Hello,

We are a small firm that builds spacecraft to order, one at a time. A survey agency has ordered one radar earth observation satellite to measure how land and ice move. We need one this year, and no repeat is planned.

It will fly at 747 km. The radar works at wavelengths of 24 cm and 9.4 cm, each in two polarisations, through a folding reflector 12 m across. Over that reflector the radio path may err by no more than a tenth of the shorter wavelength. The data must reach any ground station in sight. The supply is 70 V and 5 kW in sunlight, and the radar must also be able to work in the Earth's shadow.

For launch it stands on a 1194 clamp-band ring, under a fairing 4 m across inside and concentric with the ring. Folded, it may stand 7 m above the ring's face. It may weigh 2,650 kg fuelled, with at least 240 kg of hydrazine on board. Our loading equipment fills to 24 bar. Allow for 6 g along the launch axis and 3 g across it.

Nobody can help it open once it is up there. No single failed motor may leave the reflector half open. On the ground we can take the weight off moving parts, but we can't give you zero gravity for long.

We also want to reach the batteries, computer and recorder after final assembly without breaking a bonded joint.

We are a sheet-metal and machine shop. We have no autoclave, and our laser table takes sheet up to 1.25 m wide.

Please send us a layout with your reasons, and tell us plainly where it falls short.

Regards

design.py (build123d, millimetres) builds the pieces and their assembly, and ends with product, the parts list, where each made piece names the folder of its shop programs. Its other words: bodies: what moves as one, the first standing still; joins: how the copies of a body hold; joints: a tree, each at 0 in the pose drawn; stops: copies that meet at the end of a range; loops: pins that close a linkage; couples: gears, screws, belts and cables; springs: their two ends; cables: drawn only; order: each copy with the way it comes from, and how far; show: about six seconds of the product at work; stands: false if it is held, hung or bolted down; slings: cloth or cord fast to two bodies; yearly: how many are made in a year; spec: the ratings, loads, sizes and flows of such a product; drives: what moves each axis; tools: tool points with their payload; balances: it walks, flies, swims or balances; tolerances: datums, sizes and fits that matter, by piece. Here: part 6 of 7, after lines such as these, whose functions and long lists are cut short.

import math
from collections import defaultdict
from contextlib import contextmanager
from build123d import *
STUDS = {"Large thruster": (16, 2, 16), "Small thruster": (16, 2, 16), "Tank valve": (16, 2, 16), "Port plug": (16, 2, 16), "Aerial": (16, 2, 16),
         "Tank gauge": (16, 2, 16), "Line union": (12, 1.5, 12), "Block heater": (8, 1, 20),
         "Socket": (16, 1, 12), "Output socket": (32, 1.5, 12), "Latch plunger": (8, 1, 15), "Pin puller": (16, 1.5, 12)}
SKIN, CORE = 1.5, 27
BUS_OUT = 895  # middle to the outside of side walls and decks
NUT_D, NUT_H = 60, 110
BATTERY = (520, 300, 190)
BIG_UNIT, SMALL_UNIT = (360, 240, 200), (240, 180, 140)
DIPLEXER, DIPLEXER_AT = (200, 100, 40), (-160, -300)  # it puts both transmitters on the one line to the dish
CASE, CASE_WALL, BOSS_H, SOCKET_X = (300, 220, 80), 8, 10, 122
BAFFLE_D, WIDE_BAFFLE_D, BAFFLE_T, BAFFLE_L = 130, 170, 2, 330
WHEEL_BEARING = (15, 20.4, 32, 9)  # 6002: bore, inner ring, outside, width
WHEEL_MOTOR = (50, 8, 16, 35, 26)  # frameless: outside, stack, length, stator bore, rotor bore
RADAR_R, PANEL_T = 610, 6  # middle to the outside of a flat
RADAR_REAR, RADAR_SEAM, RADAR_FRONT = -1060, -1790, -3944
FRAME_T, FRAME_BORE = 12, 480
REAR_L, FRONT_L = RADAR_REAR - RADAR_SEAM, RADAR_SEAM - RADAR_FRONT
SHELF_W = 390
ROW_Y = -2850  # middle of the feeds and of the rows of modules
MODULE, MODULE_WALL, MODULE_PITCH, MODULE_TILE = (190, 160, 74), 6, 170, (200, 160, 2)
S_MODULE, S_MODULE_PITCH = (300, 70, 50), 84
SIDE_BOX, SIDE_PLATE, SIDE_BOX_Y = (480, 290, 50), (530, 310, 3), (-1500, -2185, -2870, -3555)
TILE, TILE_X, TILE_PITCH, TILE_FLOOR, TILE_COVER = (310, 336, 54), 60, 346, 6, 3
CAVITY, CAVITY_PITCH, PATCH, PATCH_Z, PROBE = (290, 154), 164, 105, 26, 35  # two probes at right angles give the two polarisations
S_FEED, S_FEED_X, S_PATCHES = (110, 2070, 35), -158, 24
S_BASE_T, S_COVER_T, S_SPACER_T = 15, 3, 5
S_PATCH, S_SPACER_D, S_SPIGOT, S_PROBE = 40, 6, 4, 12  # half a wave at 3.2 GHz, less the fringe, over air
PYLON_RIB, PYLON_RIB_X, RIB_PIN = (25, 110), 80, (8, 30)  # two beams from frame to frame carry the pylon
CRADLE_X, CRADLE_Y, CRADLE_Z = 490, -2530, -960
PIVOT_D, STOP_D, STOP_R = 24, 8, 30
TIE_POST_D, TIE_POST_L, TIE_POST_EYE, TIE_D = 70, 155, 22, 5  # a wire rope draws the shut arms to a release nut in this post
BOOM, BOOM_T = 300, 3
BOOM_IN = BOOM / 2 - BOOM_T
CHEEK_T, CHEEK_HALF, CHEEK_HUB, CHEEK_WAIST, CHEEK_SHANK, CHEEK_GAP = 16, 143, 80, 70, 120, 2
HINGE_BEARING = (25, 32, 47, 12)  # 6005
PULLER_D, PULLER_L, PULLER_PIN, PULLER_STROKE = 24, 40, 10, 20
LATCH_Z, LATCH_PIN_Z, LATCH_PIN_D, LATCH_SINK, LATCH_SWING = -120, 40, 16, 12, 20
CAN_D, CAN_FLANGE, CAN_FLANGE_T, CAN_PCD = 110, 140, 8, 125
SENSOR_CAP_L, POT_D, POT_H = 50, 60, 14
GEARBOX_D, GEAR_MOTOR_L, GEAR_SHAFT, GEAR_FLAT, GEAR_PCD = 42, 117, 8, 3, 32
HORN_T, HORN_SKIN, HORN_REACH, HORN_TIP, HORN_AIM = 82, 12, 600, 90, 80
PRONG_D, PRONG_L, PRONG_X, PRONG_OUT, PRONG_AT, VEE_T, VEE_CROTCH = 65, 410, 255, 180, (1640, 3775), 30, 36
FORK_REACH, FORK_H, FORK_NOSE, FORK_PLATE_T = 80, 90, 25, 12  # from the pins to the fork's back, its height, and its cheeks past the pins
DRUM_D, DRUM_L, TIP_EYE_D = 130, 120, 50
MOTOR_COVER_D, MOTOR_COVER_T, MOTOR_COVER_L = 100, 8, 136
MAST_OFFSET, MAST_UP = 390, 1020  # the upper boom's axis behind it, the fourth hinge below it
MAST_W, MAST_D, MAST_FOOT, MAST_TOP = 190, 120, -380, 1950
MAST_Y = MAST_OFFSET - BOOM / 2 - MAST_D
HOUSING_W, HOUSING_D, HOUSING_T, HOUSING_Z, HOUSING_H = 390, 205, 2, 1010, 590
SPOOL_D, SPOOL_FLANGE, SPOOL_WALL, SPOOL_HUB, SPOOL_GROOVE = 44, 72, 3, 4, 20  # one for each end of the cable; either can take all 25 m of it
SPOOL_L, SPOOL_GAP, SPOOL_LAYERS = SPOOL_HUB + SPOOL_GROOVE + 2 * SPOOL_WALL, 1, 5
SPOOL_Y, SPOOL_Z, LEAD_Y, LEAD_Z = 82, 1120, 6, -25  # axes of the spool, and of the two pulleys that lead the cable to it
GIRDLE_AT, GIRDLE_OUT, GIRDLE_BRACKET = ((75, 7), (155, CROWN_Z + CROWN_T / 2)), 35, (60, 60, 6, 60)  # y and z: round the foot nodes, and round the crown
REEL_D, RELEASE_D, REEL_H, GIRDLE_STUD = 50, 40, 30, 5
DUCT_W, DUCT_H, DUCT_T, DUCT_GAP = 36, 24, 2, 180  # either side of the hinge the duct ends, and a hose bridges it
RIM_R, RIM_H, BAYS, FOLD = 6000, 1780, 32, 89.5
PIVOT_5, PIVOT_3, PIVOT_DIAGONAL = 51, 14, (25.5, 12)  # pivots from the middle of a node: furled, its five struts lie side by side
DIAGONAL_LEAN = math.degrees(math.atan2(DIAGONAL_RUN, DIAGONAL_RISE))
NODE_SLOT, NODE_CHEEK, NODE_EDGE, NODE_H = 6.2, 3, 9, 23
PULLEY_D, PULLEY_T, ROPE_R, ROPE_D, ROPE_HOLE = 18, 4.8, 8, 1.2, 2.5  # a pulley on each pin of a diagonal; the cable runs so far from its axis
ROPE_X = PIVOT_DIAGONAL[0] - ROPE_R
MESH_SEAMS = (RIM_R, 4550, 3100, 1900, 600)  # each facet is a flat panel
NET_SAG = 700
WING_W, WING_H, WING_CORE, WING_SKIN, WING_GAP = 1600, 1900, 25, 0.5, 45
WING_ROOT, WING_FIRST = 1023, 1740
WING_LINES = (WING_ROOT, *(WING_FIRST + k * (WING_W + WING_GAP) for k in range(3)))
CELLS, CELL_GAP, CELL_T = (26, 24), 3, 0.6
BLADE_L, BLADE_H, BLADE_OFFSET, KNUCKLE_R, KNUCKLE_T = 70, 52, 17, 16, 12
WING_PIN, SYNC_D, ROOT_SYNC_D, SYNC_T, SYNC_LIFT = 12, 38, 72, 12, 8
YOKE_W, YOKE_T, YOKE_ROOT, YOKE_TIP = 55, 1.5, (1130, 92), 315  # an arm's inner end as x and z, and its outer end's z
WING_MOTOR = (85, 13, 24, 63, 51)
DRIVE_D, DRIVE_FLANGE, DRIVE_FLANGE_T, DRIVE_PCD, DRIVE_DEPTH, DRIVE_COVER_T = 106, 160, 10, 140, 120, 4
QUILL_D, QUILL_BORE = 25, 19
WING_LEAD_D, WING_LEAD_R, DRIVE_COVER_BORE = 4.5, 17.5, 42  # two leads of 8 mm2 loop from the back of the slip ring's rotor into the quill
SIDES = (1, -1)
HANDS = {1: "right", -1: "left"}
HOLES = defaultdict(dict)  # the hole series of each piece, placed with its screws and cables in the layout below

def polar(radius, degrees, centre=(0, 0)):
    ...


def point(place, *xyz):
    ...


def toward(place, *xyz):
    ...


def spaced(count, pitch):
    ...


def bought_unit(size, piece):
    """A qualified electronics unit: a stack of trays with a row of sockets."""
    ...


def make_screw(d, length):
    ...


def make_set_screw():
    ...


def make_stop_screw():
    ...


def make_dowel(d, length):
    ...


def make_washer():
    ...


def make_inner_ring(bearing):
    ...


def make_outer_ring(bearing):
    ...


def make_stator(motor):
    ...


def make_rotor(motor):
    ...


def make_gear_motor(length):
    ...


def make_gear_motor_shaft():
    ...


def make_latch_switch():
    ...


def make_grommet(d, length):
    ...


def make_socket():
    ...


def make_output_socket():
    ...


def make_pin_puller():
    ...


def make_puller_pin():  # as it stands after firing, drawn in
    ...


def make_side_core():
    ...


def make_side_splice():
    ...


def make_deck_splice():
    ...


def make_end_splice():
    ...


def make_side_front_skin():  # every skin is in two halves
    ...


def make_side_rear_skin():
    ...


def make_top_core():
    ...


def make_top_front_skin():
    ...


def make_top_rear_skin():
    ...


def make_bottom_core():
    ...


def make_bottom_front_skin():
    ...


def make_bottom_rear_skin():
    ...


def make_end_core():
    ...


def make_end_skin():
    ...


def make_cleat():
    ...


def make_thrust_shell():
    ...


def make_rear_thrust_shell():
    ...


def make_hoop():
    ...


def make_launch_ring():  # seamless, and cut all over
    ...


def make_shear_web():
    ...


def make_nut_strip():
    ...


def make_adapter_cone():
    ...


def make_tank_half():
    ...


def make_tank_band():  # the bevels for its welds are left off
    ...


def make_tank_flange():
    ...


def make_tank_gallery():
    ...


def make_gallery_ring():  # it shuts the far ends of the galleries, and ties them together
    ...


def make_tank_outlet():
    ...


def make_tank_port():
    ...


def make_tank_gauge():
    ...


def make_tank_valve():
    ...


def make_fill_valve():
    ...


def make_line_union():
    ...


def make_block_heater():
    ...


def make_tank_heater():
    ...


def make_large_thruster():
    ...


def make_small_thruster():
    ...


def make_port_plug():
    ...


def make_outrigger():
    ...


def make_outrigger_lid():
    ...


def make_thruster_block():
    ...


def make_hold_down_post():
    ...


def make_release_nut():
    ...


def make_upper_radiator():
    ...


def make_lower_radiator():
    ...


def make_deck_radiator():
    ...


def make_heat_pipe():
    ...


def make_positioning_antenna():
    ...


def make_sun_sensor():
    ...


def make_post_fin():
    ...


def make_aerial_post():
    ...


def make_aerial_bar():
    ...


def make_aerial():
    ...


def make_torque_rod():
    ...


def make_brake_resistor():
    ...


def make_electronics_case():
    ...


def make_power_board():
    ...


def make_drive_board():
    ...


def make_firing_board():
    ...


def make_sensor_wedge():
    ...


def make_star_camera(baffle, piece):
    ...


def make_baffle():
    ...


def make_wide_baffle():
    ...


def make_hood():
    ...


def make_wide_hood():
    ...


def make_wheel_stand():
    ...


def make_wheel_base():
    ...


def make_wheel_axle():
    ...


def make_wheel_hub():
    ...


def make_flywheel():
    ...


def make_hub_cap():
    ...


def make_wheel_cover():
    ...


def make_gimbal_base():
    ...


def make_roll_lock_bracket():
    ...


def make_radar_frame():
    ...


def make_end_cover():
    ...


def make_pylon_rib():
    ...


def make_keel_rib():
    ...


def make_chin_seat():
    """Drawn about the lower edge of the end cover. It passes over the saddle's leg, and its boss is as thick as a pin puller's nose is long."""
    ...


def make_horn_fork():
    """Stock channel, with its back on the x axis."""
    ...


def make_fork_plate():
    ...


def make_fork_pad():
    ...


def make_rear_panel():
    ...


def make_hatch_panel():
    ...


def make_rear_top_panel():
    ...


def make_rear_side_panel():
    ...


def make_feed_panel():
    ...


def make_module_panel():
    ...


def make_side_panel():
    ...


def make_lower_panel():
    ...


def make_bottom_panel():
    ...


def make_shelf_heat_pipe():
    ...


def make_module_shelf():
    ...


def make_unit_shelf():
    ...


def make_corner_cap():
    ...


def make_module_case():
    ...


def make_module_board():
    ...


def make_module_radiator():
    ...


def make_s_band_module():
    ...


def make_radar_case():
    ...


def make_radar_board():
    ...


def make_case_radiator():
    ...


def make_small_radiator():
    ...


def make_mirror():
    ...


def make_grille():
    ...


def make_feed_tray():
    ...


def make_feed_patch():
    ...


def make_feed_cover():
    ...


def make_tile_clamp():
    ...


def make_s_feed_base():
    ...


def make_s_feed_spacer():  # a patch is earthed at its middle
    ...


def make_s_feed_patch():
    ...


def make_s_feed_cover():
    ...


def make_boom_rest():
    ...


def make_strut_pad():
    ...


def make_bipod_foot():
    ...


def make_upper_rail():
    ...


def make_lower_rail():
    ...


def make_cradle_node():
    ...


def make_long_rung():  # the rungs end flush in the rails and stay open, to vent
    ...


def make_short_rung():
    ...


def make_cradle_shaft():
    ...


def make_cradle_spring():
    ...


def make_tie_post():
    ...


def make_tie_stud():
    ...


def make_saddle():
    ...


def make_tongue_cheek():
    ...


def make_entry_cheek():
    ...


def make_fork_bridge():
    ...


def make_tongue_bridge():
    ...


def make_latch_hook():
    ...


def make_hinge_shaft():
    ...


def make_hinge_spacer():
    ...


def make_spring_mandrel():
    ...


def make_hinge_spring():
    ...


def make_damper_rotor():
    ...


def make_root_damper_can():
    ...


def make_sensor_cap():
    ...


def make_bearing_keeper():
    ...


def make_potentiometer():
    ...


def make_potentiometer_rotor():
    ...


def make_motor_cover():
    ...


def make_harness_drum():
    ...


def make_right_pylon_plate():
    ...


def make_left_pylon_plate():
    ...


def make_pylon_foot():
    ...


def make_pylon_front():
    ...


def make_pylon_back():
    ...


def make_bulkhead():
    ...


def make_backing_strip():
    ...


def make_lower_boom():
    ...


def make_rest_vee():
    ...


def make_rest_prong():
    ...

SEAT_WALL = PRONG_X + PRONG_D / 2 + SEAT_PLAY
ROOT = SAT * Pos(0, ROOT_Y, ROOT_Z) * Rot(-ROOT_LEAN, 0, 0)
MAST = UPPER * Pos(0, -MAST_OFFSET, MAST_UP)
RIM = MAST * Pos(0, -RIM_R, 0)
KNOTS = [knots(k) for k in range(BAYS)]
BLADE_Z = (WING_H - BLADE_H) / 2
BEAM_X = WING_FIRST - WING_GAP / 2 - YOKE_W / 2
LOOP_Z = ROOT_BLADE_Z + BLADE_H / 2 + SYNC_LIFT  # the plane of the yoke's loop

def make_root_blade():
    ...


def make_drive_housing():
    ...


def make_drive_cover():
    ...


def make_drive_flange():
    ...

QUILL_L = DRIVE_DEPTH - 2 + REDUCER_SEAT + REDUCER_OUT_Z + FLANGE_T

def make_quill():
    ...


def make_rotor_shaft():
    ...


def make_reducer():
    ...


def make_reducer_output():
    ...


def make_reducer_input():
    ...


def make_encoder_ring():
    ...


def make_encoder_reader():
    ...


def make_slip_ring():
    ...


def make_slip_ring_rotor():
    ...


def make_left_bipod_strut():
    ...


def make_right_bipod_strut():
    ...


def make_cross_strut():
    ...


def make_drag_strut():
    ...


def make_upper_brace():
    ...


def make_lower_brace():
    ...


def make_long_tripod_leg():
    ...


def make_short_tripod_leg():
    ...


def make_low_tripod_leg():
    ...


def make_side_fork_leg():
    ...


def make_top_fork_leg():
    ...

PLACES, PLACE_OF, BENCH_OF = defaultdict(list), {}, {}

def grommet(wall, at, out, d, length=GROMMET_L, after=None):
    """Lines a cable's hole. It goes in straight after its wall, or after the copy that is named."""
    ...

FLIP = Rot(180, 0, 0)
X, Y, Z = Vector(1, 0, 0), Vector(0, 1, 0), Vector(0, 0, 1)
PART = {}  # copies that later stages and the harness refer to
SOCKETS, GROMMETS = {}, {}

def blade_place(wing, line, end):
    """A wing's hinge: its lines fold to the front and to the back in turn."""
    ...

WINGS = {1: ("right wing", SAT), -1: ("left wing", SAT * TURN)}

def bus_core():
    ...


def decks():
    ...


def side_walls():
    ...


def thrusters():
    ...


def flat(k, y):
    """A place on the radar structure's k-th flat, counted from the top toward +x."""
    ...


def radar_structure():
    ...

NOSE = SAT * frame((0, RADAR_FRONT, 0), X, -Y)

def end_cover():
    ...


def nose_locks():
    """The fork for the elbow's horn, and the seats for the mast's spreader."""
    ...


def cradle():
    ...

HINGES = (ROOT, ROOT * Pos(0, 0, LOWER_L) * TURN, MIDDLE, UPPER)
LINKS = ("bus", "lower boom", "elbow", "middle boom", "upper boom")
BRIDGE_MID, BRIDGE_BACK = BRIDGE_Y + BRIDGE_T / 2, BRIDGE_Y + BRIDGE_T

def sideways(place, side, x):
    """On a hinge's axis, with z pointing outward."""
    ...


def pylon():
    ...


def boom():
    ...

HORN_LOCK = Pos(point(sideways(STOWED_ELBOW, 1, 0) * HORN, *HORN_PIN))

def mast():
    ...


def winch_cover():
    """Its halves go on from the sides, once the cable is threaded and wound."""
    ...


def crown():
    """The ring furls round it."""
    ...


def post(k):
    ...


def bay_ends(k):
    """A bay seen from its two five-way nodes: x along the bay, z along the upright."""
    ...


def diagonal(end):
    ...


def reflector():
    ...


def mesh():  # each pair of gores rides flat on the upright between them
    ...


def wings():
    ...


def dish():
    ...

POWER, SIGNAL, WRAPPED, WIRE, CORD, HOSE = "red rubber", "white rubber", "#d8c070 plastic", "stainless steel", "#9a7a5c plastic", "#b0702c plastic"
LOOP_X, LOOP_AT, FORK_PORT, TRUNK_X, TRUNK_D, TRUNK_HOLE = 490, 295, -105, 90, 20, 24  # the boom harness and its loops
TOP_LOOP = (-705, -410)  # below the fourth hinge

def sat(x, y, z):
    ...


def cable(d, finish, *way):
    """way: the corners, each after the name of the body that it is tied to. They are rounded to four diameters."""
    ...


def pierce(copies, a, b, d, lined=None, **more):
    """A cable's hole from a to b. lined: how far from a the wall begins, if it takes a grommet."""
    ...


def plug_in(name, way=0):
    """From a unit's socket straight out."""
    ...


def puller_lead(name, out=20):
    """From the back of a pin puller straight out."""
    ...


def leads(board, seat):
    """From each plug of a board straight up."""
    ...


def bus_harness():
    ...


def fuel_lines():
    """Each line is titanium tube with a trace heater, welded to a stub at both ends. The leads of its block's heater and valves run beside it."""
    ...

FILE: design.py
def radar_harness():
    split, inner = sat(0, RADAR_REAR - 200, 300), FRAME_BORE - RADAR_R
    patches = [ROW_Y + y + b for y in spaced(6, TILE_PITCH) for b in spaced(2, CAVITY_PITCH)]
    for side in SIDES:
        rows, channels = [ROW_Y + y for y in spaced(12, MODULE_PITCH)], []
        splices = {y: point(flat(side, y), 0, 0, inner - 8) for y in sorted([*rows, *SIDE_BOX_Y], reverse=True)}
        for a, b in zip([split, *splices.values()], splices.values()):
            cable(10, POWER, a, b)
        for y in SIDE_BOX_Y[::-1]:
            at = flat(2 * side, y)
            for k, lead in enumerate(leads("Radar board", at * Rot(0, 0, 90) * Pos(0, 0, SIDE_BOX[2] - CASE_WALL) * FLIP)):
                a, b = polar(4.5, 72 * k)
                way = [*lead, point(at, a, b, 22), point(at, a, b, -70), point(at, -side * 230, b, -70), splices[y]]
                if k < 2:
                    cable(4, (POWER, SIGNAL)[k], *way)
                else:
                    channels.append(way)
        for y, patch, channel in zip(rows, patches, channels):  # each module has a channel of its own
            at = flat(side, y)
            power, echo, feed = leads("Module board", at * Pos(0, 0, MODULE[2] - MODULE_WALL) * FLIP)
            cable(5, POWER, *power, point(at, -2, -3, 25), point(at, -2, -3, -40), splices[y])
            cable(3, WIRE, *echo, point(at, -2, 3, 25), point(at, -2, 3, inner - 8), *channel[::-1])
            a, b = (PROBE, 0) if side > 0 else (0, PROBE)
            cable(3, WIRE, *feed, point(at, 4, 0, 25), point(at, 4, 0, -50), *(point(flat(0, patch), TILE_X + a, b, z) for z in (-50, PATCH_Z)))
        top = inner - PANEL_T - S_MODULE[2]
        cable(8, POWER, split, *(point(flat(2 * side, y), 0, 0, top - 4) for y in (RADAR_SEAM, RADAR_FRONT + 110)))
        for k, (patch, y) in enumerate(zip(spaced(S_PATCHES, S_FEED[1] / S_PATCHES), spaced(S_PATCHES, S_MODULE_PITCH))):  # each S-band module has a probe, and a channel of a unit
            module = flat(2 * side, RADAR_SEAM - FRONT_L / 2 + y)
            socket = [spot + X * spaced(6, 6)[k % 6] for spot in plug_in(("S-band", k // 6), side)]
            cable(4, SIGNAL, *(point(module, 0, 20, top - z) for z in (0, 60)), *socket[::-1])  # pulse and echo on a coaxial core, and the commands beside it
            at = flat(0, ROW_Y + patch) * Pos(S_FEED_X, 0) * (Pos(S_PROBE, 0) if side > 0 else Pos(0, -S_PROBE))
            probe = pierce([PART["front"][0], "S-feed base-1"], point(at, 0, 0, S_BASE_T + S_SPACER_T), point(at, 0, 0, -260), 5)
            cable(3, WIRE, *probe, *(point(module, -side * 100, 0, top - z) for z in (60, 0)))
        lock = PLACE_OF[PART[f"{HANDS[side]} root lock"]]
        hatch = flat(0, RADAR_SEAM + 50) * Pos(side * 190, 0)
        cable(3, SIGNAL, *(point(lock, 0, 0, PULLER_L + z) for z in (0, 20)), sat(side * (SEAT_WALL + 40), lock.position.Y + 80, RADAR_R + 25), sat(side * PRONG_X, hatch.position.Y - 60, RADAR_R + 25),
              *pierce(PART["rear"][0], point(hatch, 0, 0, 25), point(hatch, 0, 0, -160), 6, 25), split)
        port, way = NOSE * Pos(side * 230, -430), puller_lead(f"{HANDS[side]} mast lock")
        cable(3, SIGNAL, *way, point(port, 0, -170, 25), *pierce(PART["end cover"], point(port, 0, 0, 25), point(port, 0, 0, -40), 6, 25 - PANEL_T), sat(side * 230, RADAR_FRONT + 60, 0), split)
        port, way = pierce(PART["end cover"], point(NOSE, 0, 440, 90), point(NOSE, 0, 440, -40), 16, 90 - PANEL_T), puller_lead(f"{HANDS[side]} horn lock")
        cable(3, WRAPPED, *way, point(HORN_LOCK, side * 60, FORK_REACH, 100), *(spot + X * side * 2 for spot in port), sat(0, RADAR_FRONT + 140, 300), split)
    for k in range(4):  # each S-band unit's supply, its commands, and its echoes on their way to the recorder
        for x, (d, finish) in zip(spaced(3, 12), ((3, SIGNAL), (6, POWER), (4, SIGNAL))):
            socket = [spot + X * x + Z * 10 * k * j for j, spot in enumerate(plug_in(("S-band", k)))]
            cable(d, finish, *socket, Vector(socket[1].X, RADAR_SEAM, socket[1].Z), split)
    seat, port = PLACE_OF[PART["tie post"]] * Pos(0, 0, TIE_POST_L - NUT_H + 6), flat(4, CRADLE_Y + 80) * Pos(-SHELF_W / 2 - 10, 0)
    nut = pierce(PART["tie post"], *(seat.position + Y * y for y in (80, NUT_D / 2 - 1)), 6)[::-1]
    cable(3, SIGNAL, *nut, *pierce(PART["front"][4], point(port, 0, 0, 40), point(port, 0, 0, -180), 6, 40), point(port, 0, RADAR_SEAM - CRADLE_Y, -180), split)

def boom_harness():
    drum = PLACE_OF[PART["root drum"]]
    foot = pierce(PART["root drum"], point(drum, -120, 0, DRUM_L / 2), point(drum, 0, 0, DRUM_L / 2), 16, 120 - DRUM_D / 2)
    trunk = [sat(-190, -450, BUS_OUT), *(sat(-190, y, z) for y, z in ((-450, 1180), (-374, 1190), (-182, 1050), (-20, 1290))), "lower boom",
             *pierce(PART["lower boom"], point(ROOT, -230, 0, LOOP_AT), point(ROOT, -TRUNK_X + 40, 0, LOOP_AT), TRUNK_HOLE, 230 - BOOM / 2)]
    cable(8, WRAPPED, sat(-190, -450, BUS_OUT + 40), *foot, pierce(PART["Pylon back"], drum.position, point(drum, 0, 0, -60), 16, 0)[1], point(ROOT, 30 - TRUNK_X, 0, -200))
    for k, place in enumerate(HINGES):
        side, cap = (-1, -1, 1, 1)[k], (1, 1, -1, -1)[k]
        fork, tube = LINKS[k : k + 2][:: -1 if k == 1 else 1]
        for cheek in (side, cap)[k == 0 :]:
            port = pierce(PART["fork", k, cheek], *(point(place, cheek * x, 0, FORK_PORT) for x in (BOOM_IN + SENSOR_CAP_L + 20, TRUNK_X)), TRUNK_HOLE, SENSOR_CAP_L + 20, length=CHEEK_T)
        if k:
            ends = {fork: [point(place, side * x, 0, z) for x, z in ((TRUNK_X - 30, -260), (TRUNK_X - 30, FORK_PORT), (360, FORK_PORT), (380, 40), (LOOP_X, 40))],
                    tube: pierce(PART[tube], point(place, side * LOOP_X, 0, LOOP_AT), point(place, side * (TRUNK_X - 30), 0, LOOP_AT), TRUNK_HOLE, LOOP_X - BOOM / 2)[::-1]}
            if k == 3:  # the loop lies below this hinge, and the bundle passes it on the inside of the fold
                out = pierce(PART[fork], point(place, LOOP_X, 0, TOP_LOOP[0]), point(place, TRUNK_X - 30, 0, TOP_LOOP[0]), TRUNK_HOLE, LOOP_X - BOOM / 2)[::-1]
                ends[fork] = [*out, point(place, LOOP_X, 0, TOP_LOOP[1]), point(place, BOOM / 2 + 25, 0, TOP_LOOP[1]), point(place, BOOM / 2 + 25, -110, -200)]
                ends[tube][1:] = [point(place, BOOM / 2 + 60, 0, LOOP_AT), point(place, BOOM / 2 + 25, -110, 200)]
                cable(8, WRAPPED, fork, out[0], point(place, TRUNK_X - 30, 0, -200))
            trunk += [LINKS[k], *ends[LINKS[k]], LINKS[k + 1], *ends[LINKS[k + 1]][::-1]]
            lock = PLACE_OF[PART[f"boom lock {k + 1}"]]
            cable(3, SIGNAL, tube, ends[tube][0], point(place, 50, -110, LOOP_AT - 40), *(point(lock, 0, 0, PULLER_L + z) for z in (25, 0)))
        splice = point(place, side * (TRUNK_X - 30), 0, -200)
        heater = [point(place, side * (BOOM_IN + 35), 0, z) for z in (FORK_PORT + 10, -CAN_D / 2)]
        cable(3, POWER, fork, *([splice, point(place, side * TRUNK_X, 0, FORK_PORT), point(place, side * (BOOM_IN + 35), 0, FORK_PORT)] if k else [sat(-190, -450, 1180)]), *heater)
        motor, switch = PLACE_OF[PART["latch motor", k][0]], PLACE_OF[PART["switches", k][0]]
        terminal = point(motor, 14, 0, -GEAR_MOTOR_L - 6)
        lead = terminal + toward(place, side * TRUNK_X, 0, 0), terminal
        cable(4, POWER, fork, splice, *(lead if k else pierce(PART["motor cover"], *lead, 8, TRUNK_X + 0.6 - MOTOR_COVER_D / 2, length=12)))
        cable(3, SIGNAL, fork, splice, point(place, 70, 30, -200), point(place, 70, BRIDGE_BACK + 7, -200), point(switch, 0, -40, 6.4), point(switch, 0, -8, 6.4))
        face = sideways(place, cap, BOOM_IN)
        cable(3, SIGNAL, fork, splice, point(place, cap * TRUNK_X, 0, -200), *port[::-1], *pierce(PART["cap", k], point(face, 22, 0, SENSOR_CAP_L + 20), point(face, 22, 0, 10 + POT_H), 6, 20))
    back, top = MAST_Y + MAST_D, MAST_TOP - 90
    trunk += pierce([PART["mast"], PART["upper boom"]], point(MAST, 0, back - 90, 0), point(MAST, 0, back + 110, 0), TRUNK_HOLE, 90 - BOOM_T)[::-1]
    trunk += pierce([PART["mast"], PART["top drum"]], point(MAST, 0, back + 330, top), point(MAST, 0, back - 90, top), TRUNK_HOLE, 330)[::-1]
    grommet(PART["top drum"], point(MAST, 0, back + DRUM_L, top), toward(MAST, 0, 1, 0), TRUNK_HOLE, CHEEK_T)
    beside, middle, above = (MAST_W + HOUSING_W) / 4, back - MAST_D / 2, HOUSING_Z + HOUSING_H + 130
    lid = pierce(PART["lids"][1], point(MAST, beside, middle, above), point(MAST, beside, middle, above - 175), TRUNK_HOLE, 130 - HOUSING_T)
    cable(TRUNK_D, WRAPPED, *trunk, point(MAST, beside, back + 330, above), *lid)
    for side in SIDES:
        way = ((beside, SPOOL_Y, SPOOL_Z + 160), (side * 170, SPOOL_Y, SPOOL_Z + 100), (side * 184, SPOOL_Y + 14, SPOOL_Z + 40), (side * 184, SPOOL_Y + 14, SPOOL_Z + 2))
        cable(4, POWER, "upper boom", lid[1], *(point(MAST, *spot) for spot in way))
    for k, (y, z) in enumerate(GIRDLE_AT):
        nut = PLACE_OF[PART["Girdle release", k]]
        way = pierce(PART["mast"], *(point(MAST, x, back - 45, z - 50) for x in (-MAST_W / 2 - GIRDLE_OUT, -50)), 6, GIRDLE_OUT)
        cable(3, SIGNAL, "upper boom", *(point(nut, 0, 0, -REEL_H - drop) for drop in (0, 35)), *way, point(MAST, 0, back - 90, z + 30 - 120 * k))
    duct = back - DUCT_H / 2
    cable(DUCT_H - 2 * DUCT_T - 1, HOSE, "middle boom", *(point(MAST, 0, duct, -MAST_UP - DUCT_GAP - z) for z in (40, 0)), "upper boom", *(point(MAST, 0, duct, DUCT_GAP - MAST_UP + z) for z in (0, 40)))


def wing_cables():
    """The power leads, which go on from the yoke as a flat cable, 24 wide with the same copper, that twists along each hinge line; and the closed loops that keep the panels in step."""
    back = WING_CORE / 2 + 3.5
    for name, wing in WINGS.values():
        links = [f"{name} drive", f"{name} yoke", *(f"{name} panel {k}" for k in (1, 2, 3))]
        quill, mouth = PART[name, "quill"], BUS_OUT + 2 - DRIVE_DEPTH
        for x, out, after in ((mouth, -1, PART[name, "cover"]), (mouth + QUILL_L, 1, None)):
            grommet(quill, point(wing, x, 0, 0), toward(wing, out, 0, 0), QUILL_BORE, after=after)
        splice = point(wing, YOKE_ROOT[0] - 40, back, 0)
        for side in SIDES:  # out and back
            loop = [(mouth, 0, WING_LEAD_R), (mouth - 50, 0, WING_LEAD_R + 3), (mouth - 50, 4, -12), (mouth - 8, 4, 0)]
            slack = [(WING_ROOT - 45, 0), (WING_ROOT - 30, 70), (WING_ROOT + 30, 70)]
            first, second, third = (point(wing, x, y, side * WING_LEAD_D * 0.6) for x, y in slack)
            cable(WING_LEAD_D, POWER, links[0], *(point(wing, x, side * y, side * z) for x, y, z in loop), first, second, links[1], third, splice)
        way = [links[1], splice, point(wing, YOKE_ROOT[0], back, -YOKE_ROOT[1])]
        for line, x in enumerate(WING_LINES[1:], 1):
            y, z = BLADE_OFFSET * (-1) ** (line + 1), YOKE_TIP * (-1) ** line
            way += [point(wing, x - 70, back, z), point(wing, x - 14, back, z), point(wing, x, y, z * 0.9), links[line + 1], point(wing, x, y, -z * 0.9), point(wing, x + 14, back, -z)]
            cells = [point(wing, x + out, -WING_CORE / 2 - WING_SKIN - CELL_T - 1.5, -z) for out in (14, WING_GAP / 2 + 8)]
            cable(3, WRAPPED, links[line + 1], point(wing, x + 60, back, -z), way[-1], *cells)
        cable(3, WRAPPED, *way, point(wing, x + 60, back, -z))
        pierce(f"Yoke beam-{1 + name.startswith('left')}", *(point(wing, BEAM_X + x, -4, LOOP_Z) for x in spaced(2, YOKE_W)), 10)  # the front strand of its loop
        for line in range(3):
            lift = BLADE_H / 2 + SYNC_LIFT
            near, far = blade_place(wing, line, -1) * Pos(0, 0, -lift), blade_place(wing, line + 1, 0) * Pos(0, 0, BLADE_Z + lift if line else LOOP_Z) * FLIP
            big, small = (ROOT_SYNC_D if line == 0 else SYNC_D) / 2 - 2, SYNC_D / 2 - 2
            for side in SIDES:
                cable(1.5, WIRE, links[line], point(near, -big, 0, 0), links[line + 1], *(point(near, *polar(big + 1, side * a), 0) for a in (157, 135, 112, 90)),
                      *(point(far, *polar(small + 1, side * a), 0) for a in (90, 60, 30)), links[line + 2], point(far, small, 0, 0))


def reflector_cords():
    """The deployment cable, which runs inside every diagonal and is wound in at both ends; the two nets and their ties."""

    def on_pulley(end, *angles):
        return [point(end * Pos(PIVOT_DIAGONAL[0], 0, PIVOT_DIAGONAL[1]) * Rot(0, angle, 0), ROPE_R, 0, 0) for angle in angles]

    def to_spool(end, side):
        x = side * ROPE_X
        lead = [point(MAST, x, *polar(ROPE_R, angle, (LEAD_Y, LEAD_Z))) for angle in range(180, 361, 45)]
        wound = point(MAST, x, SPOOL_Y - SPOOL_D / 2 - SPOOL_LAYERS * ROPE_D, SPOOL_Z)
        pierce(PART["lids"][0], *(point(MAST, x, SPOOL_Y - SPOOL_D / 2 - 8, HOUSING_Z + z) for z in (-10, 10)), 12)
        return [post(0), *on_pulley(end, 180 + DIAGONAL_LEAN, 180), *lead, wound]

    def anchor(side):
        return f"{HANDS[side]} spool", point(MAST, side * ROPE_X, *polar(SPOOL_D / 2 + ROPE_D, 140, (SPOOL_Y, SPOOL_Z)))

    way = to_spool(bay_ends(0)[0], -1)[:0:-1]
    for k in range(BAYS):
        (near, far), wrap = bay_ends(k), (90, 45 + DIAGONAL_LEAN / 2, DIAGONAL_LEAN)
        first, last = (-ROPE_R if end else ROPE_R for end in (k == 0, k == BAYS - 1))
        way += [*(on_pulley(near, *wrap) if k else ()), f"diagonal {k}", point(diagonal(near), first, 0, 50), f"slider {k}", point(diagonal(far), last, 0, 50)]
        way += [post(k + 1), *on_pulley(far, *wrap[::-1])] if last > 0 else to_spool(far, 1)
    cable(ROPE_D, WIRE, *anchor(-1), post(0), *way, *anchor(1))

    def front_net(k, row):
        return post(k), point(RIM, *KNOTS[k % BAYS][row] + Z * 1.5)

    def rear_net(k, row):
        x, y, _ = KNOTS[k % BAYS][row]
        return post(k), point(RIM, x, y, RIM_H - NODE_H - 10 - NET_SAG * (1 - (MESH_SEAMS[row] / RIM_R) ** 2))

    rows = range(len(MESH_SEAMS))
    for net in (front_net, rear_net):
        for k in range(BAYS):
            cable(2, CORD, *(mark for row in rows for mark in net(k, row)))
        for row in rows[1:]:
            cable(2, CORD, *(mark for k in range(BAYS + 1) for mark in net(k, row)))
    for k in range(BAYS):
        for row in rows[1:]:
            cable(1, CORD, *front_net(k, row), *rear_net(k, row))


def harness():
    for cables in (bus_harness, fuel_lines, radar_harness, boom_harness, wing_cables, reflector_cords):
        cables()


for stage in (bus_core, decks, side_walls, thrusters, radar_structure, pylon, end_cover, nose_locks, cradle, boom, mast, reflector, winch_cover, mesh, crown, wings, dish, harness):
    stage()

# ---------------------------------------------------------------- Materials and finishes

BAR, SHEET, TITANIUM, STAINLESS = "aluminium 6061-T6", "aluminium 5052-H32", "titanium grade 2", "stainless steel 304"
GOLD, COPPER, BRONZE, BLACK, WHITE, GREY = (f"{colour} paint" for colour in ("#ecd68a", "#b0702c", "#8c5e2e", "#15181a", "#e4e9ea", "#6f7270"))
PLAIN, SILVERED, GREEN = "anodised aluminium", "#a9bccd paint", "#2f8560 paint"
MADE = {
    (SHEET, GOLD): ["Side front skin", "Side rear skin", "Bottom front skin", "Bottom rear skin", "End skin", "Adapter cone"],
    (SHEET, GREEN): ["Top front skin", "Top rear skin"],
    (SHEET, PLAIN): ["Thrust shell", "Rear thrust shell", "Shear web", "Wheel cover", "Side splice", "Deck splice", "End splice", "Wing splice"],
    (SHEET, "#53389a paint"): ["Upper radiator", "Lower radiator", "Deck radiator"],
    (SHEET, SILVERED): ["Module radiator", "Mirror"],
    (SHEET, WHITE): ["Case radiator", "Small radiator"],
    (SHEET, "#9b9da0 paint"): ["Grille"],
    (SHEET, BLACK): ["Dish", "Dish rib", "Pylon front", "Pylon back", "Elbow front", "Elbow back", "Boom cap", "Boom cap side", "Mast lid", "Heel lid"],
    (SHEET, "#2b2d38 paint"): ["Wing skin", "Second wing skin"],
    (SHEET, GREY): ["Yoke gusset", "Fishplate", "Spur plate"],
    (SHEET, COPPER): ["Outrigger lid", "Housing back", "Winch housing", "Housing lid", "Bolster shim"],
    (BAR, "#948b7b paint"): ["Launch cover"],
    (BAR, PLAIN): ["Cleat", "Hoop", "Launch ring", "Electronics case", "Wheel stand", "Wheel base", "Radar frame", "Module shelf", "Unit shelf", "S-feed base",
                   "Gimbal base", "Gimbal link", "Dish arm", "Feed horn", "Pylon foot", "Winch bracket", "Spool",
                   "Drive cover", "Rotor shaft", "Rest vee", "Nut strip", "Cable pulley", "Lead block", "Subreflector", "Subreflector rod", "Hold-down bush", "Loop bracket", "Loop pulley",
                   "Pylon rib", "Keel rib", "Bulkhead", "Backing strip", "Horn bed", "Roll lock bracket", "Pitch lock bracket", "Cover block"],
    (BAR, GOLD): ["End cover", "Rear panel", "Hatch panel", "Rear top panel", "Rear side panel", "Feed panel", "Module panel", "Side panel", "Corner cap", "Radar case",
                  "Prong seat", "Drive housing", "Drive flange", "Root blade", "Chin seat", "Horn fork", "Fork plate", "Fork pad", "Side fork leg", "Top fork leg"],
    (BAR, COPPER): ["Outrigger", "Sensor wedge", "Baffle", "Hood", "Wide baffle", "Wide hood", "Module case", "Boom rest", "Long tripod leg", "Short tripod leg", "Low tripod leg",
                    "Motor cover", "Harness drum", "Rest prong", "Cable duct", "Short duct", "Cover post", "Standoff", "Mast band", "Bolster", "Hinge blade", "Girdle bracket"],
    (BAR, BLACK): ["Hold-down post", "Fork cheek", "Tongue cheek", "Entry cheek", "Fork bridge", "Tongue bridge", "Right pylon plate", "Left pylon plate",
                   "Elbow plate", "Lower boom", "Middle boom", "Upper boom", "Mast", "Mast heel", "Horn skin", "Cover stay", "Spreader cheek", "Spreader brace"],
    (BAR, "#2d2f30 paint"): ["Lower panel", "Bottom panel"],
    (BAR, "#1f4d36 paint"): ["Sensor cap"],
    (BAR, WHITE): ["Post fin", "Aerial post", "Aerial bar", "Feed tray", "Strut pad", "Bipod foot", "Upper rail", "Lower rail", "Cradle node", "Long rung",
                   "Short rung", "Saddle", "Left bipod strut", "Right bipod strut", "Cross strut", "Drag strut", "Upper brace", "Lower brace", "Tie post"],
    (BAR, BRONZE): ["Upright", "Longeron", "Diagonal sleeve", "Diagonal slider", "Five-way node", "Three-way node", "Longeron lug", "Gear lug", "Sleeve lug",
                    "Slider lug", "Mating gear lug", "Foot node", "Head node", "Upright collar", "Guard", "Crown", "Crown arm"],
    (BAR, GREY): ["Yoke beam", "Yoke arm", "Yoke bar"],
    (TITANIUM, BLACK): ["Thruster block"],
    (TITANIUM, "titanium"): ["Tank half", "Tank band", "Tank flange", "Tank port", "Tank outlet", "Gallery ring", "Latch hook"],
    (STAINLESS, "stainless steel"): ["Wheel axle", "Wheel hub", "Flywheel", "Hinge shaft", "Hinge spacer", "Cradle shaft", "Quill", "Hub cap", "Bearing keeper"],
    ("stainless spring steel 301", "stainless steel"): ["Hinge spring", "Wing spring", "Cradle spring", "Kick-off spring"],
    ("phosphor bronze", "bronze"): ["Pulley pin", "Root pulley pin", "Damper pin", "Hinge sleeve"],
    ("acetal (POM)", "black plastic"): ["Spring mandrel"],
    ("copper", "copper"): ["Feed patch", "S-feed patch", "S-feed spacer"],
    ("phenolic laminate", "#4f7a72 plastic"): ["Feed cover"],
    ("phenolic laminate", "white plastic"): ["Tile clamp"],
    ("PC", "#aab6b6 plastic"): ["S-feed cover"],
    ("fabric", "clear #9ba6a3"): ["Mesh centre", *(piece for piece in PLACES if piece.startswith("Mesh panel"))],
    ("fabric", "brown fabric"): ["Mesh tab"],
    ("FR4", "green"): ["Power board", "Drive board", "Firing board", "Module board", "Radar board"],
}

HONEYCOMB = "aluminium honeycomb core, 9.5 mm cells, slice of {} mm cut to size"
WALL_CORE = HONEYCOMB.format(CORE) + ", potted solid round each hole"
GEAR_MOTOR = "vacuum-rated planetary gear motor 42 mm, 28 V 2 A, 60 rpm, 4.5 N m"
WINCH_MOTOR = "vacuum-rated planetary gear motor 42 mm, 28 V 2 A, 30 rpm, 9 N m, with a brake that its current lifts, output on two ball bearings for 400 N"
REDUCER = "strain wave reducer, hollow unit 25, 160 to 1, 67 N m, bore 29"
DRIVE_MOTOR = "vacuum-rated frameless torque motor 85 x 13, bore 51, 1.4 N m at 2.5 A, Hall sensors"
WHEEL_MOTOR_NAME = "vacuum-rated frameless torque motor 50 x 8, bore 26, 0.17 N m at 2.5 A, Hall sensors"
ENCODER = "vacuum-rated absolute magnetic encoder ring and reader 64, bore 25, 17 bit, SSI"
SLIP_RING = "through-bore slip ring 78 x 25, 24 ways, 70 V 40 A"
GIMBAL = "geared stepper actuator 28 V, 16 N m, with angle sensor"
PLUNGER = "vacuum-rated sprung latch pin M8 x 1 x 15, tapered pin 4, stroke 5.5, 5 N"
POT = "hollow-shaft potentiometer 10 k, bore 25"
DAMPER = "sealed rotary viscous damper {} N m s/rad, with compensator, heater 28 V 10 W and thermostat"
PULLER = "resettable pin puller 28 V, pin 10, stroke 20, 15 kN in shear"
WING_DAMPER_NAME = "sealed rotary viscous damper 300 N m s/rad, 15 N m, with compensator and reaction arm"
CATCHER = "hold-down bolt M10 x 120 in a sprung bolt catcher, stroke 85"
CELL_MODULE = "triple-junction solar cell module with cover glass, 70 V 860 W"
# piece: what is bought, material, finish, grams
BOUGHT = {
    "Side core": (WALL_CORE, "aluminium", GOLD, 5400), "Top core": (WALL_CORE + ", top", "aluminium", GOLD, 4200),
    "Bottom core": (WALL_CORE + ", bottom", "aluminium", GOLD, 4000), "End core": (WALL_CORE + ", end", "aluminium", GOLD, 2600),
    "Wing core": (HONEYCOMB.format(WING_CORE), "aluminium", "aluminium", 2400), "Wing tip core": (HONEYCOMB.format(WING_CORE) + ", tip", "aluminium", "aluminium", 2400),
    "Horn core": (HONEYCOMB.format(HORN_T), "aluminium", BLACK, 500), "Spur core": (HONEYCOMB.format(WING_CORE) + ", spur", "aluminium", GREY, 15),
    "Solar cells": (CELL_MODULE, "glass", "#1f3568 paint", 3800), "Mirrored solar cells": (CELL_MODULE + ", holes mirrored", "glass", "#1f3568 paint", 3800),
    "Bolt catcher": (CATCHER, "aluminium", "#1f3568 paint", 45), "Hold-down bolt": (CATCHER, "titanium", "titanium", 50),
    "Shim": ("shim ring DIN 988 12 x 18 x 1", "stainless steel", "stainless steel", 1.1),
    "Heat pipe": ("sealed grooved ammonia heat pipe 20 x 12 x 1860", "aluminium", WHITE, 750),
    "Shelf heat pipe": ("sealed grooved ammonia heat pipe 20 x 12 x 640, bent to a U", "aluminium", "aluminium", 260),
    "Positioning antenna": ("satellite positioning patch antenna in a radome", "aluminium", WHITE, 300),
    "Diode strip": ("potted strip of blocking diodes, 8 x 2 A 200 V, 140 x 100 x 3", "silicone", "black plastic", 60),
    "Sun sensor": ("coarse sun sensor head, hemispherical view", "aluminium", BLACK, 90),
    "Battery": ("lithium-ion battery module 70 V 45 Ah with protection and thermistor", "aluminium", BLACK, 29000),
    "Bus regulator": ("array regulator and battery charger 70 V 5 kW with fuses", "aluminium", BLACK, 24000),
    "Computer": ("on-board computer 28 V 60 W", "aluminium", BLACK, 16000),
    "Recorder": ("solid-state recorder 12 Tb, 70 V 150 W", "aluminium", BLACK, 22000),
    "Ka-band transmitter": ("Ka-band transmitter 70 V 180 W", "aluminium", BLACK, 15000),
    "Gyro unit": ("gyroscope and accelerometer unit 28 V 30 W", "aluminium", BLACK, 7000),
    "Transponder": ("S-band transponder 28 V 35 W", "aluminium", BLACK, 5000),
    "Positioning receiver": ("satellite positioning receiver 28 V 20 W", "aluminium", BLACK, 5000),
    "Attitude sensor unit": ("magnetometer and sun sensor electronics 28 V 10 W", "aluminium", BLACK, 4000),
    "S-band unit": ("S-band radar electronics unit 70 V 120 W", "aluminium", BLACK, 18000),
    "S-band module": ("S-band transmit-receive module 70 V 40 W", "aluminium", "gold", 2200),
    "Star camera": ("star sensor head 28 V 8 W", "aluminium", COPPER, 3500),
    "Wide star camera": ("wide-field star sensor head 28 V 10 W", "aluminium", COPPER, 4500),
    "Torque rod": ("magnetic torque rod 28 V 5 W", "steel", BLACK, 6000),
    "Large thruster": ("hydrazine thruster 11 N with valve and metal seal", "stainless steel", "blackened steel", 550),
    "Small thruster": ("hydrazine thruster 1 N with valve and metal seal", "stainless steel", "blackened steel", 180),
    "Tank valve": ("hydrazine latch valve with filter, service stub and metal seal", "titanium", "titanium", 700),
    "Tank gauge": ("hydrazine pressure transducer 30 bar with through port, weld stub and metal seal", "titanium", "titanium", 400),
    "Fill valve": ("manual fill and drain valve for hydrazine, three seals, capped", "titanium", "titanium", 130),
    "Line union": ("weld stub union M12 x 1.5 for 6 mm tube, with metal seal", "titanium", "titanium", 15),
    "Block heater": ("screw-in cartridge heater M8 x 1, 70 V 60 W, with thermostat and thermal fuse", "stainless steel", "stainless steel", 15),
    "Tank heater": ("moulded heater mat 70 V 40 W with thermostat and thermal fuse", "silicone", "#b5522e rubber", 450),
    "Port plug": ("port blank M16 x 2 with metal seal", "stainless steel", "blackened steel", 33),
    "Damper can": (DAMPER.format(2000), "aluminium", GOLD, 3200), "Damper rotor": (DAMPER.format(2000), "stainless steel", "stainless steel", 260),
    "Root damper can": (DAMPER.format(800), "aluminium", BLACK, 1500), "Root damper rotor": (DAMPER.format(800), "stainless steel", "stainless steel", 260),
    "Wing damper": (WING_DAMPER_NAME, "aluminium", GREY, 170), "Wing damper rotor": (WING_DAMPER_NAME, "stainless steel", "stainless steel", 30),
    "Tank gallery": ("propellant gallery arm 25 x 12 with a 30 micron screen, bent to the tank", "titanium", "titanium", 210),
    "Girdle reel": ("self-coiling stainless band 25 x 0.3 x 2600 with an M5 stud, 1.5 kN, on its reel", "stainless steel", COPPER, 260),
    "Girdle release": ("hold-down release nut M5, 28 V", "stainless steel", COPPER, 160),
    "Feed launcher": ("Ka-band coaxial to circular waveguide adapter with probe and back short, guide 12", "aluminium", "aluminium", 70),
    "Diplexer": ("Ka-band diplexer, two channels to one antenna", "aluminium", "aluminium", 900),
    "Brake resistor": ("aluminium-clad wirewound resistor 10 ohm 100 W", "aluminium", "gold", 120),
    "Pin puller": (PULLER, "stainless steel", "stainless steel", 120), "Puller pin": (PULLER, "hardened stainless steel", "stainless steel", 27),
    "Tie stud": ("swaged stud terminal M10 for 5 mm wire rope", "stainless steel", "stainless steel", 37),
    "Pulley bearing": ("miniature ball bearing 5 x 10 x 4, inner ring extended to 6", "stainless steel", "stainless steel", 1.4),
    "Latch plunger": (PLUNGER, "stainless steel", "stainless steel", 4), "Plunger pin": (PLUNGER, "hardened stainless steel", "stainless steel", 1.5),
    **{piece: (f"fluoroelastomer sleeve grommet, {d} mm hole, {length} long", "FKM rubber", "black rubber", round(d * (length + 6) / 270, 1)) for piece, (d, length) in GROMMETS.items()},
    "Release nut": ("hold-down release nut M10", "stainless steel", "blackened steel", 600),
    "Aerial": ("S-band helix antenna in a radome", "PTFE", "white plastic", 150),
    "Socket": ("keyed circular connector M16, 4 power and 4 signal contacts, panel socket", "brass", "nickel", 25),
    "Output socket": ("keyed circular connector M32, 79 contacts of 5 A, panel socket", "aluminium", "nickel", 45),
    "Gear motor": (GEAR_MOTOR, "steel", "steel", 690), "Gear motor shaft": (GEAR_MOTOR, "steel C45", "steel", 12),
    "Winch motor": (WINCH_MOTOR, "steel", "steel", 840), "Winch motor shaft": (WINCH_MOTOR, "steel C45", "steel", 12),
    "Reducer": (REDUCER, "alloy steel", "grey steel", 1428), "Reducer output": (REDUCER, "bearing steel", "bright steel", 420),
    "Reducer input": (REDUCER, "alloy steel", "bright steel", 200),
    "Drive stator": (DRIVE_MOTOR, "laminated silicon steel", "copper", 336), "Drive rotor": (DRIVE_MOTOR, "steel ring with neodymium magnets", "nickel", 120),
    "Wheel stator": (WHEEL_MOTOR_NAME, "laminated silicon steel", "copper", 85), "Wheel rotor": (WHEEL_MOTOR_NAME, "steel ring with neodymium magnets", "nickel", 33),
    "Encoder ring": (ENCODER, "mild steel S235", "blackened steel", 210), "Encoder reader": (ENCODER, "zinc", "zinc", 20),
    "Slip ring": (SLIP_RING, "aluminium", BLACK, 400), "Slip ring rotor": (SLIP_RING, "aluminium", "gold", 150),
    "Gimbal case": (GIMBAL, "aluminium", "aluminium", 1400), "Gimbal output": (GIMBAL, "steel", "steel", 350),
    "Potentiometer": (POT, "aluminium", "aluminium", 60), "Potentiometer rotor": (POT, "steel", "steel", 30),
    "Latch switch": ("subminiature microswitch 20 x 10 x 6.4, 5 A 250 V, solder", "pbt", "black plastic", 1.6),
}
STANDARD = {
    "Pivot pin": "ISO2338 5x12", "Long pivot pin": "ISO2338 5x18", "Lead pin": "ISO2338 5x40", "Fold stop": "ISO2338 16x36",
    "Rib pin": "ISO2338 8x30", "Stop pin": "ISO2338 8x50", "Latch pin": "ISO2338 16x36", "Stop screw": "ISO4017 M10x20", "Set screw": "ISO4026 M4x8",
    "E-clip": "DIN6799 9", "Hinge bearing inner": "BEARING 6005", "Hinge bearing outer": "BEARING 6005",
    "Wheel bearing inner": "BEARING 6002", "Wheel bearing outer": "BEARING 6002", "Washer": "ISO7089 M10",
    **{piece: "ISO4762 " + piece.split()[1] for piece in PLACES if piece.startswith("Screw ")},
}


def threads(piece):
    if piece in STUDS:
        d, pitch, length = STUDS[piece]
        return [{"male": True, "d": d, "pitch": pitch, "from": [0, 0, 0], "to": [0, 0, -length]}]
    holes = [(Pos(*polar(GEAR_PCD / 2, 45 + 90 * k)), 4, 8, 0.7) for k in range(4)] if piece in ("Gear motor", "Winch motor") else HOLES[piece].values()
    return [{"male": False, "d": d, "pitch": pitch, "from": list(at.position), "to": list(point(at, 0, 0, -depth))} for at, d, depth, pitch in holes if pitch]


def folder(piece):
    return piece.lower().replace(" ", "_").replace("-", "_")


def copies(piece, shape):
    return [place * shape for place in PLACES[piece]]


if __name__ == "__main__":
    assembly = Compound(children=[
        *copies("Tank band", make_tank_band()),  # Tank band
        *copies("Tank flange", make_tank_flange()),  # Tank flange
        *copies("Tank half", make_tank_half()),  # Tank half
        *copies("Tank outlet", make_tank_outlet()),  # Tank outlet
        *copies("Tank gallery", make_tank_gallery()),  # Tank gallery
        *copies("Gallery ring", make_gallery_ring()),  # Gallery ring
        *copies("Tank port", make_tank_port()),  # Tank port
        *copies("Tank valve", make_tank_valve()),  # Tank valve
        *copies("Tank gauge", make_tank_gauge()),  # Tank gauge
        *copies("Tank heater", make_tank_heater()),  # Tank heater
        *copies("Hoop", make_hoop()),  # Hoop
        *copies("Screw M8x20", make_screw(8, 20)),  # Screw M8x20
        *copies("Thrust shell", make_thrust_shell()),  # Thrust shell
        *copies("Rear thrust shell", make_rear_thrust_shell()),  # Rear thrust shell
        *copies("Shear web", make_shear_web()),  # Shear web
        *copies("Nut strip", make_nut_strip()),  # Nut strip
        *copies("End core", make_end_core()),  # End core
        *copies("End splice", make_end_splice()),  # End splice
        *copies("End skin", make_end_skin()),  # End skin
        *copies("Cleat", make_cleat()),  # Cleat
        *copies("Launch ring", make_launch_ring()),  # Launch ring
        *copies("Screw M6x12", make_screw(6, 12)),  # Screw M6x12
        *copies("Fill valve", make_fill_valve()),  # Fill valve
        *copies("Bottom core", make_bottom_core()),  # Bottom core
        *copies("Deck splice", make_deck_splice()),  # Deck splice
        *copies("Bottom front skin", make_bottom_front_skin()),  # Bottom front skin
        *copies("Bottom rear skin", make_bottom_rear_skin()),  # Bottom rear skin
        *copies("Aerial post", make_aerial_post()),  # Aerial post
        *copies("Screw M8x45", make_screw(8, 45)),  # Screw M8x45
        *copies("Aerial bar", make_aerial_bar()),  # Aerial bar
        *copies("Screw M8x30", make_screw(8, 30)),  # Screw M8x30
        *copies("Aerial", make_aerial()),  # Aerial
        *copies("Sun sensor", make_sun_sensor()),  # Sun sensor
        *copies("Screw M6x40", make_screw(6, 40)),  # Screw M6x40
        *copies("Wheel stand", make_wheel_stand()),  # Wheel stand
        *copies("Wheel base", make_wheel_base()),  # Wheel base
        *copies("Wheel axle", make_wheel_axle()),  # Wheel axle
        *copies("Wheel stator", make_stator(WHEEL_MOTOR)),  # Wheel stator
        *copies("Wheel hub", make_wheel_hub()),  # Wheel hub
        *copies("Wheel rotor", make_rotor(WHEEL_MOTOR)),  # Wheel rotor
        *copies("Flywheel", make_flywheel()),  # Flywheel
        *copies("Wheel bearing inner", make_inner_ring(WHEEL_BEARING)),  # Wheel bearing inner
        *copies("Wheel bearing outer", make_outer_ring(WHEEL_BEARING)),  # Wheel bearing outer
        *copies("Hub cap", make_hub_cap()),  # Hub cap
        *copies("Screw M4x30", make_screw(4, 30)),  # Screw M4x30
        *copies("Washer", make_washer()),  # Washer
        *copies("Screw M10x16", make_screw(10, 16)),  # Screw M10x16
        *copies("Wheel cover", make_wheel_cover()),  # Wheel cover
        *copies("Screw M5x12", make_screw(5, 12)),  # Screw M5x12
        *copies("Roll lock bracket", make_roll_lock_bracket()),  # Roll lock bracket
        *copies("Pin puller", make_pin_puller()),  # Pin puller
        *copies("Puller pin", make_puller_pin()),  # Puller pin
        *copies("Gimbal base", make_gimbal_base()),  # Gimbal base
        *copies("Diplexer", bought_unit(DIPLEXER, "Diplexer")),  # Diplexer
        *copies("Top core", make_top_core()),  # Top core
        *copies("Top front skin", make_top_front_skin()),  # Top front skin
        *copies("Top rear skin", make_top_rear_skin()),  # Top rear skin
        *copies("Positioning antenna", make_positioning_antenna()),  # Positioning antenna
        *copies("Sensor wedge", make_sensor_wedge()),  # Sensor wedge
        *copies("Star camera", make_star_camera(BAFFLE_D, "Star camera")),  # Star camera
        *copies("Screw M6x20", make_screw(6, 20)),  # Screw M6x20
        *copies("Baffle", make_baffle()),  # Baffle
        *copies("Hood", make_hood()),  # Hood
        *copies("Gyro unit", bought_unit(SMALL_UNIT, "Gyro unit")),  # Gyro unit
        *copies("Transponder", bought_unit(SMALL_UNIT, "Transponder")),  # Transponder
        *copies("Positioning receiver", bought_unit(SMALL_UNIT, "Positioning receiver")),  # Positioning receiver
        *copies("Attitude sensor unit", bought_unit(SMALL_UNIT, "Attitude sensor unit")),  # Attitude sensor unit
        *copies("Deck radiator", make_deck_radiator()),  # Deck radiator
        *copies("Torque rod", make_torque_rod()),  # Torque rod
        *copies("Side core", make_side_core()),  # Side core
        *copies("Side splice", make_side_splice()),  # Side splice
        *copies("Side front skin", make_side_front_skin()),  # Side front skin
        *copies("Side rear skin", make_side_rear_skin()),  # Side rear skin
        *copies("Drive housing", make_drive_housing()),  # Drive housing
        *copies("Drive stator", make_stator(WING_MOTOR)),  # Drive stator
        *copies("Reducer", make_reducer()),  # Reducer
        *copies("Reducer output", make_reducer_output()),  # Reducer output
        *copies("Reducer input", make_reducer_input()),  # Reducer input
        *copies("Rotor shaft", make_rotor_shaft()),  # Rotor shaft
        *copies("Screw M3x35", make_screw(3, 35)),  # Screw M3x35
        *copies("Drive rotor", make_rotor(WING_MOTOR)),  # Drive rotor
        *copies("Screw M4x16", make_screw(4, 16)),  # Screw M4x16
        *copies("Drive flange", make_drive_flange()),  # Drive flange
        *copies("Quill", make_quill()),  # Quill
        *copies("Root blade", make_root_blade()),  # Root blade
        *copies("Screw M5x20", make_screw(5, 20)),  # Screw M5x20
        *copies("Encoder ring", make_encoder_ring()),  # Encoder ring
        *copies("Encoder reader", make_encoder_reader()),  # Encoder reader
        *copies("Slip ring", make_slip_ring()),  # Slip ring
        *copies("Slip ring rotor", make_slip_ring_rotor()),  # Slip ring rotor
        *copies("Drive cover", make_drive_cover()),  # Drive cover

        *copies("Screw M4x10", make_screw(4, 10)),  # Screw M4x10
        *copies("Hold-down post", make_hold_down_post()),  # Hold-down post
        *copies("Release nut", make_release_nut()),  # Release nut
        *copies("Post fin", make_post_fin()),  # Post fin
        *copies("Battery", bought_unit(BATTERY, "Battery")),  # Battery
        *copies("Electronics case", make_electronics_case()),  # Electronics case
        *copies("Power board", make_power_board()),  # Power board
        *copies("Screw M3x10", make_screw(3, 10)),  # Screw M3x10
        *copies("Socket", make_socket()),  # Socket
        *copies("Output socket", make_output_socket()),  # Output socket
        *copies("Computer", bought_unit(BIG_UNIT, "Computer")),  # Computer
        *copies("Drive board", make_drive_board()),  # Drive board
        *copies("Brake resistor", make_brake_resistor()),  # Brake resistor
        *copies("Ka-band transmitter", bought_unit(BIG_UNIT, "Ka-band transmitter")),  # Ka-band transmitter
        *copies("Bus regulator", bought_unit(BIG_UNIT, "Bus regulator")),  # Bus regulator
        *copies("Upper radiator", make_upper_radiator()),  # Upper radiator
        *copies("Lower radiator", make_lower_radiator()),  # Lower radiator
        *copies("Heat pipe", make_heat_pipe()),  # Heat pipe
        *copies("Firing board", make_firing_board()),  # Firing board
        *copies("Recorder", bought_unit(BIG_UNIT, "Recorder")),  # Recorder
        *copies("Outrigger", make_outrigger()),  # Outrigger
        *copies("Thruster block", make_thruster_block()),  # Thruster block
        *copies("Block heater", make_block_heater()),  # Block heater
        *copies("Line union", make_line_union()),  # Line union
        *copies("Screw M5x45", make_screw(5, 45)),  # Screw M5x45
        *copies("Large thruster", make_large_thruster()),  # Large thruster
        *copies("Outrigger lid", make_outrigger_lid()),  # Outrigger lid
        *copies("Port plug", make_port_plug()),  # Port plug
        *copies("Small thruster", make_small_thruster()),  # Small thruster
        *copies("Adapter cone", make_adapter_cone()),  # Adapter cone
        *copies("Unit shelf", make_unit_shelf()),  # Unit shelf
        *copies("S-band unit", bought_unit(BIG_UNIT, "S-band unit")),  # S-band unit
        *copies("Radar frame", make_radar_frame()),  # Radar frame
        *copies("Module shelf", make_module_shelf()),  # Module shelf
        *copies("S-band module", make_s_band_module()),  # S-band module
        *copies("Screw M5x16", make_screw(5, 16)),  # Screw M5x16
        *copies("Pylon rib", make_pylon_rib()),  # Pylon rib
        *copies("Keel rib", make_keel_rib()),  # Keel rib
        *copies("Rib pin", make_dowel(*RIB_PIN)),  # Rib pin
        *copies("Feed panel", make_feed_panel()),  # Feed panel
        *copies("Rear top panel", make_rear_top_panel()),  # Rear top panel
        *copies("Module panel", make_module_panel()),  # Module panel
        *copies("Hatch panel", make_hatch_panel()),  # Hatch panel
        *copies("Shelf heat pipe", make_shelf_heat_pipe()),  # Shelf heat pipe
        *copies("Side panel", make_side_panel()),  # Side panel
        *copies("Rear side panel", make_rear_side_panel()),  # Rear side panel
        *copies("Lower panel", make_lower_panel()),  # Lower panel
        *copies("Bottom panel", make_bottom_panel()),  # Bottom panel
        *copies("Rear panel", make_rear_panel()),  # Rear panel
        *copies("Corner cap", make_corner_cap()),  # Corner cap
        *copies("Module case", make_module_case()),  # Module case
        *copies("Module board", make_module_board()),  # Module board
        *copies("Grommet 16x6", make_grommet(16, 6)),  # Grommet 16x6
        *copies("Module radiator", make_module_radiator()),  # Module radiator
        *copies("Radar case", make_radar_case()),  # Radar case
        *copies("Radar board", make_radar_board()),  # Radar board
        *copies("Case radiator", make_case_radiator()),  # Case radiator
        *copies("Small radiator", make_small_radiator()),  # Small radiator
        *copies("Mirror", make_mirror()),  # Mirror
        *copies("Grille", make_grille()),  # Grille
        *copies("Feed tray", make_feed_tray()),  # Feed tray
        *copies("Feed patch", make_feed_patch()),  # Feed patch
        *copies("Feed cover", make_feed_cover()),  # Feed cover
        *copies("Tile clamp", make_tile_clamp()),  # Tile clamp
        *copies("S-feed base", make_s_feed_base()),  # S-feed base
        *copies("S-feed spacer", make_s_feed_spacer()),  # S-feed spacer
        *copies("S-feed patch", make_s_feed_patch()),  # S-feed patch
        *copies("S-feed cover", make_s_feed_cover()),  # S-feed cover
        *copies("Fork bridge", make_fork_bridge()),  # Fork bridge
        *copies("Stop screw", make_stop_screw()),  # Stop screw
        *copies("Gear motor", make_gear_motor(GEAR_MOTOR_L)),  # Gear motor
        *copies("Gear motor shaft", make_gear_motor_shaft()),  # Gear motor shaft
        *copies("Latch hook", make_latch_hook()),  # Latch hook
        *copies("Set screw", make_set_screw()),  # Set screw
        *copies("Latch switch", make_latch_switch()),  # Latch switch
        *copies("Screw M2x16", make_screw(2, 16)),  # Screw M2x16
        *copies("Motor cover", make_motor_cover()),  # Motor cover
        *copies("Right pylon plate", make_right_pylon_plate()),  # Right pylon plate
        *copies("Wide star camera", make_star_camera(WIDE_BAFFLE_D, "Wide star camera")),  # Wide star camera
        *copies("Wide baffle", make_wide_baffle()),  # Wide baffle
        *copies("Wide hood", make_wide_hood()),  # Wide hood
        *copies("Pylon foot", make_pylon_foot()),  # Pylon foot
        *copies("Left pylon plate", make_left_pylon_plate()),  # Left pylon plate
        *copies("Pylon front", make_pylon_front()),  # Pylon front
        *copies("Pylon back", make_pylon_back()),  # Pylon back
        *copies("Harness drum", make_harness_drum()),  # Harness drum
        *copies("End cover", make_end_cover()),  # End cover
        *copies("Boom rest", make_boom_rest()),  # Boom rest
        *copies("Strut pad", make_strut_pad()),  # Strut pad
        *copies("Long tripod leg", make_long_tripod_leg()),  # Long tripod leg
        *copies("Short tripod leg", make_short_tripod_leg()),  # Short tripod leg
        *copies("Low tripod leg", make_low_tripod_leg()),  # Low tripod leg
        *copies("Fork plate", make_fork_plate()),  # Fork plate
        *copies("Side fork leg", make_side_fork_leg()),  # Side fork leg
        *copies("Fork pad", make_fork_pad()),  # Fork pad
        *copies("Top fork leg", make_top_fork_leg()),  # Top fork leg
        *copies("Horn fork", make_horn_fork()),  # Horn fork
        *copies("Chin seat", make_chin_seat()),  # Chin seat
        *copies("Screw M8x65", make_screw(8, 65)),  # Screw M8x65
        *copies("Saddle", make_saddle()),  # Saddle
        *copies("Short rung", make_short_rung()),  # Short rung
        *copies("Cradle node", make_cradle_node()),  # Cradle node
        *copies("Right bipod strut", make_right_bipod_strut()),  # Right bipod strut
        *copies("Cross strut", make_cross_strut()),  # Cross strut
        *copies("Left bipod strut", make_left_bipod_strut()),  # Left bipod strut
        *copies("Bipod foot", make_bipod_foot()),  # Bipod foot
        *copies("Drag strut", make_drag_strut()),  # Drag strut
        *copies("Tie post", make_tie_post()),  # Tie post
        *copies("Cradle shaft", make_cradle_shaft()),  # Cradle shaft
        *copies("Upper rail", make_upper_rail()),  # Upper rail
        *copies("Long rung", make_long_rung()),  # Long rung
        *copies("Upper brace", make_upper_brace()),  # Upper brace
        *copies("Cradle spring", make_cradle_spring()),  # Cradle spring
        *copies("Stop pin", make_dowel(STOP_D, 50)),  # Stop pin
        *copies("Lower rail", make_lower_rail()),  # Lower rail
        *copies("Lower brace", make_lower_brace()),  # Lower brace
        *copies("Tie stud", make_tie_stud()),  # Tie stud
        *copies("Lower boom", make_lower_boom()),  # Lower boom
        *copies("Bulkhead", make_bulkhead()),  # Bulkhead
        *copies("Backing strip", make_backing_strip()),  # Backing strip
        *copies("Tongue bridge", make_tongue_bridge()),  # Tongue bridge
        *copies("Entry cheek", make_entry_cheek()),  # Entry cheek
        *copies("Tongue cheek", make_tongue_cheek()),  # Tongue cheek
        *copies("Rest vee", make_rest_vee()),  # Rest vee
        *copies("Rest prong", make_rest_prong()),  # Rest prong
        *copies("Screw M10x65", make_screw(10, 65)),  # Screw M10x65
        *copies("Spring mandrel", make_spring_mandrel()),  # Spring mandrel
        *copies("Hinge spring", make_hinge_spring()),  # Hinge spring
        *copies("Hinge shaft", make_hinge_shaft()),  # Hinge shaft
        *copies("Hinge spacer", make_hinge_spacer()),  # Hinge spacer
        *copies("Hinge bearing inner", make_inner_ring(HINGE_BEARING)),  # Hinge bearing inner
        *copies("Hinge bearing outer", make_outer_ring(HINGE_BEARING)),  # Hinge bearing outer
        *copies("Bearing keeper", make_bearing_keeper()),  # Bearing keeper
        *copies("Potentiometer", make_potentiometer()),  # Potentiometer
        *copies("Potentiometer rotor", make_potentiometer_rotor()),  # Potentiometer rotor
        *copies("Sensor cap", make_sensor_cap()),  # Sensor cap
        *copies("Root damper can", make_root_damper_can()),  # Root damper can
        *copies("Root damper rotor", make_damper_rotor()),  # Root damper rotor
        *copies("Latch pin", make_dowel(LATCH_PIN_D, 36)),  # Latch pin
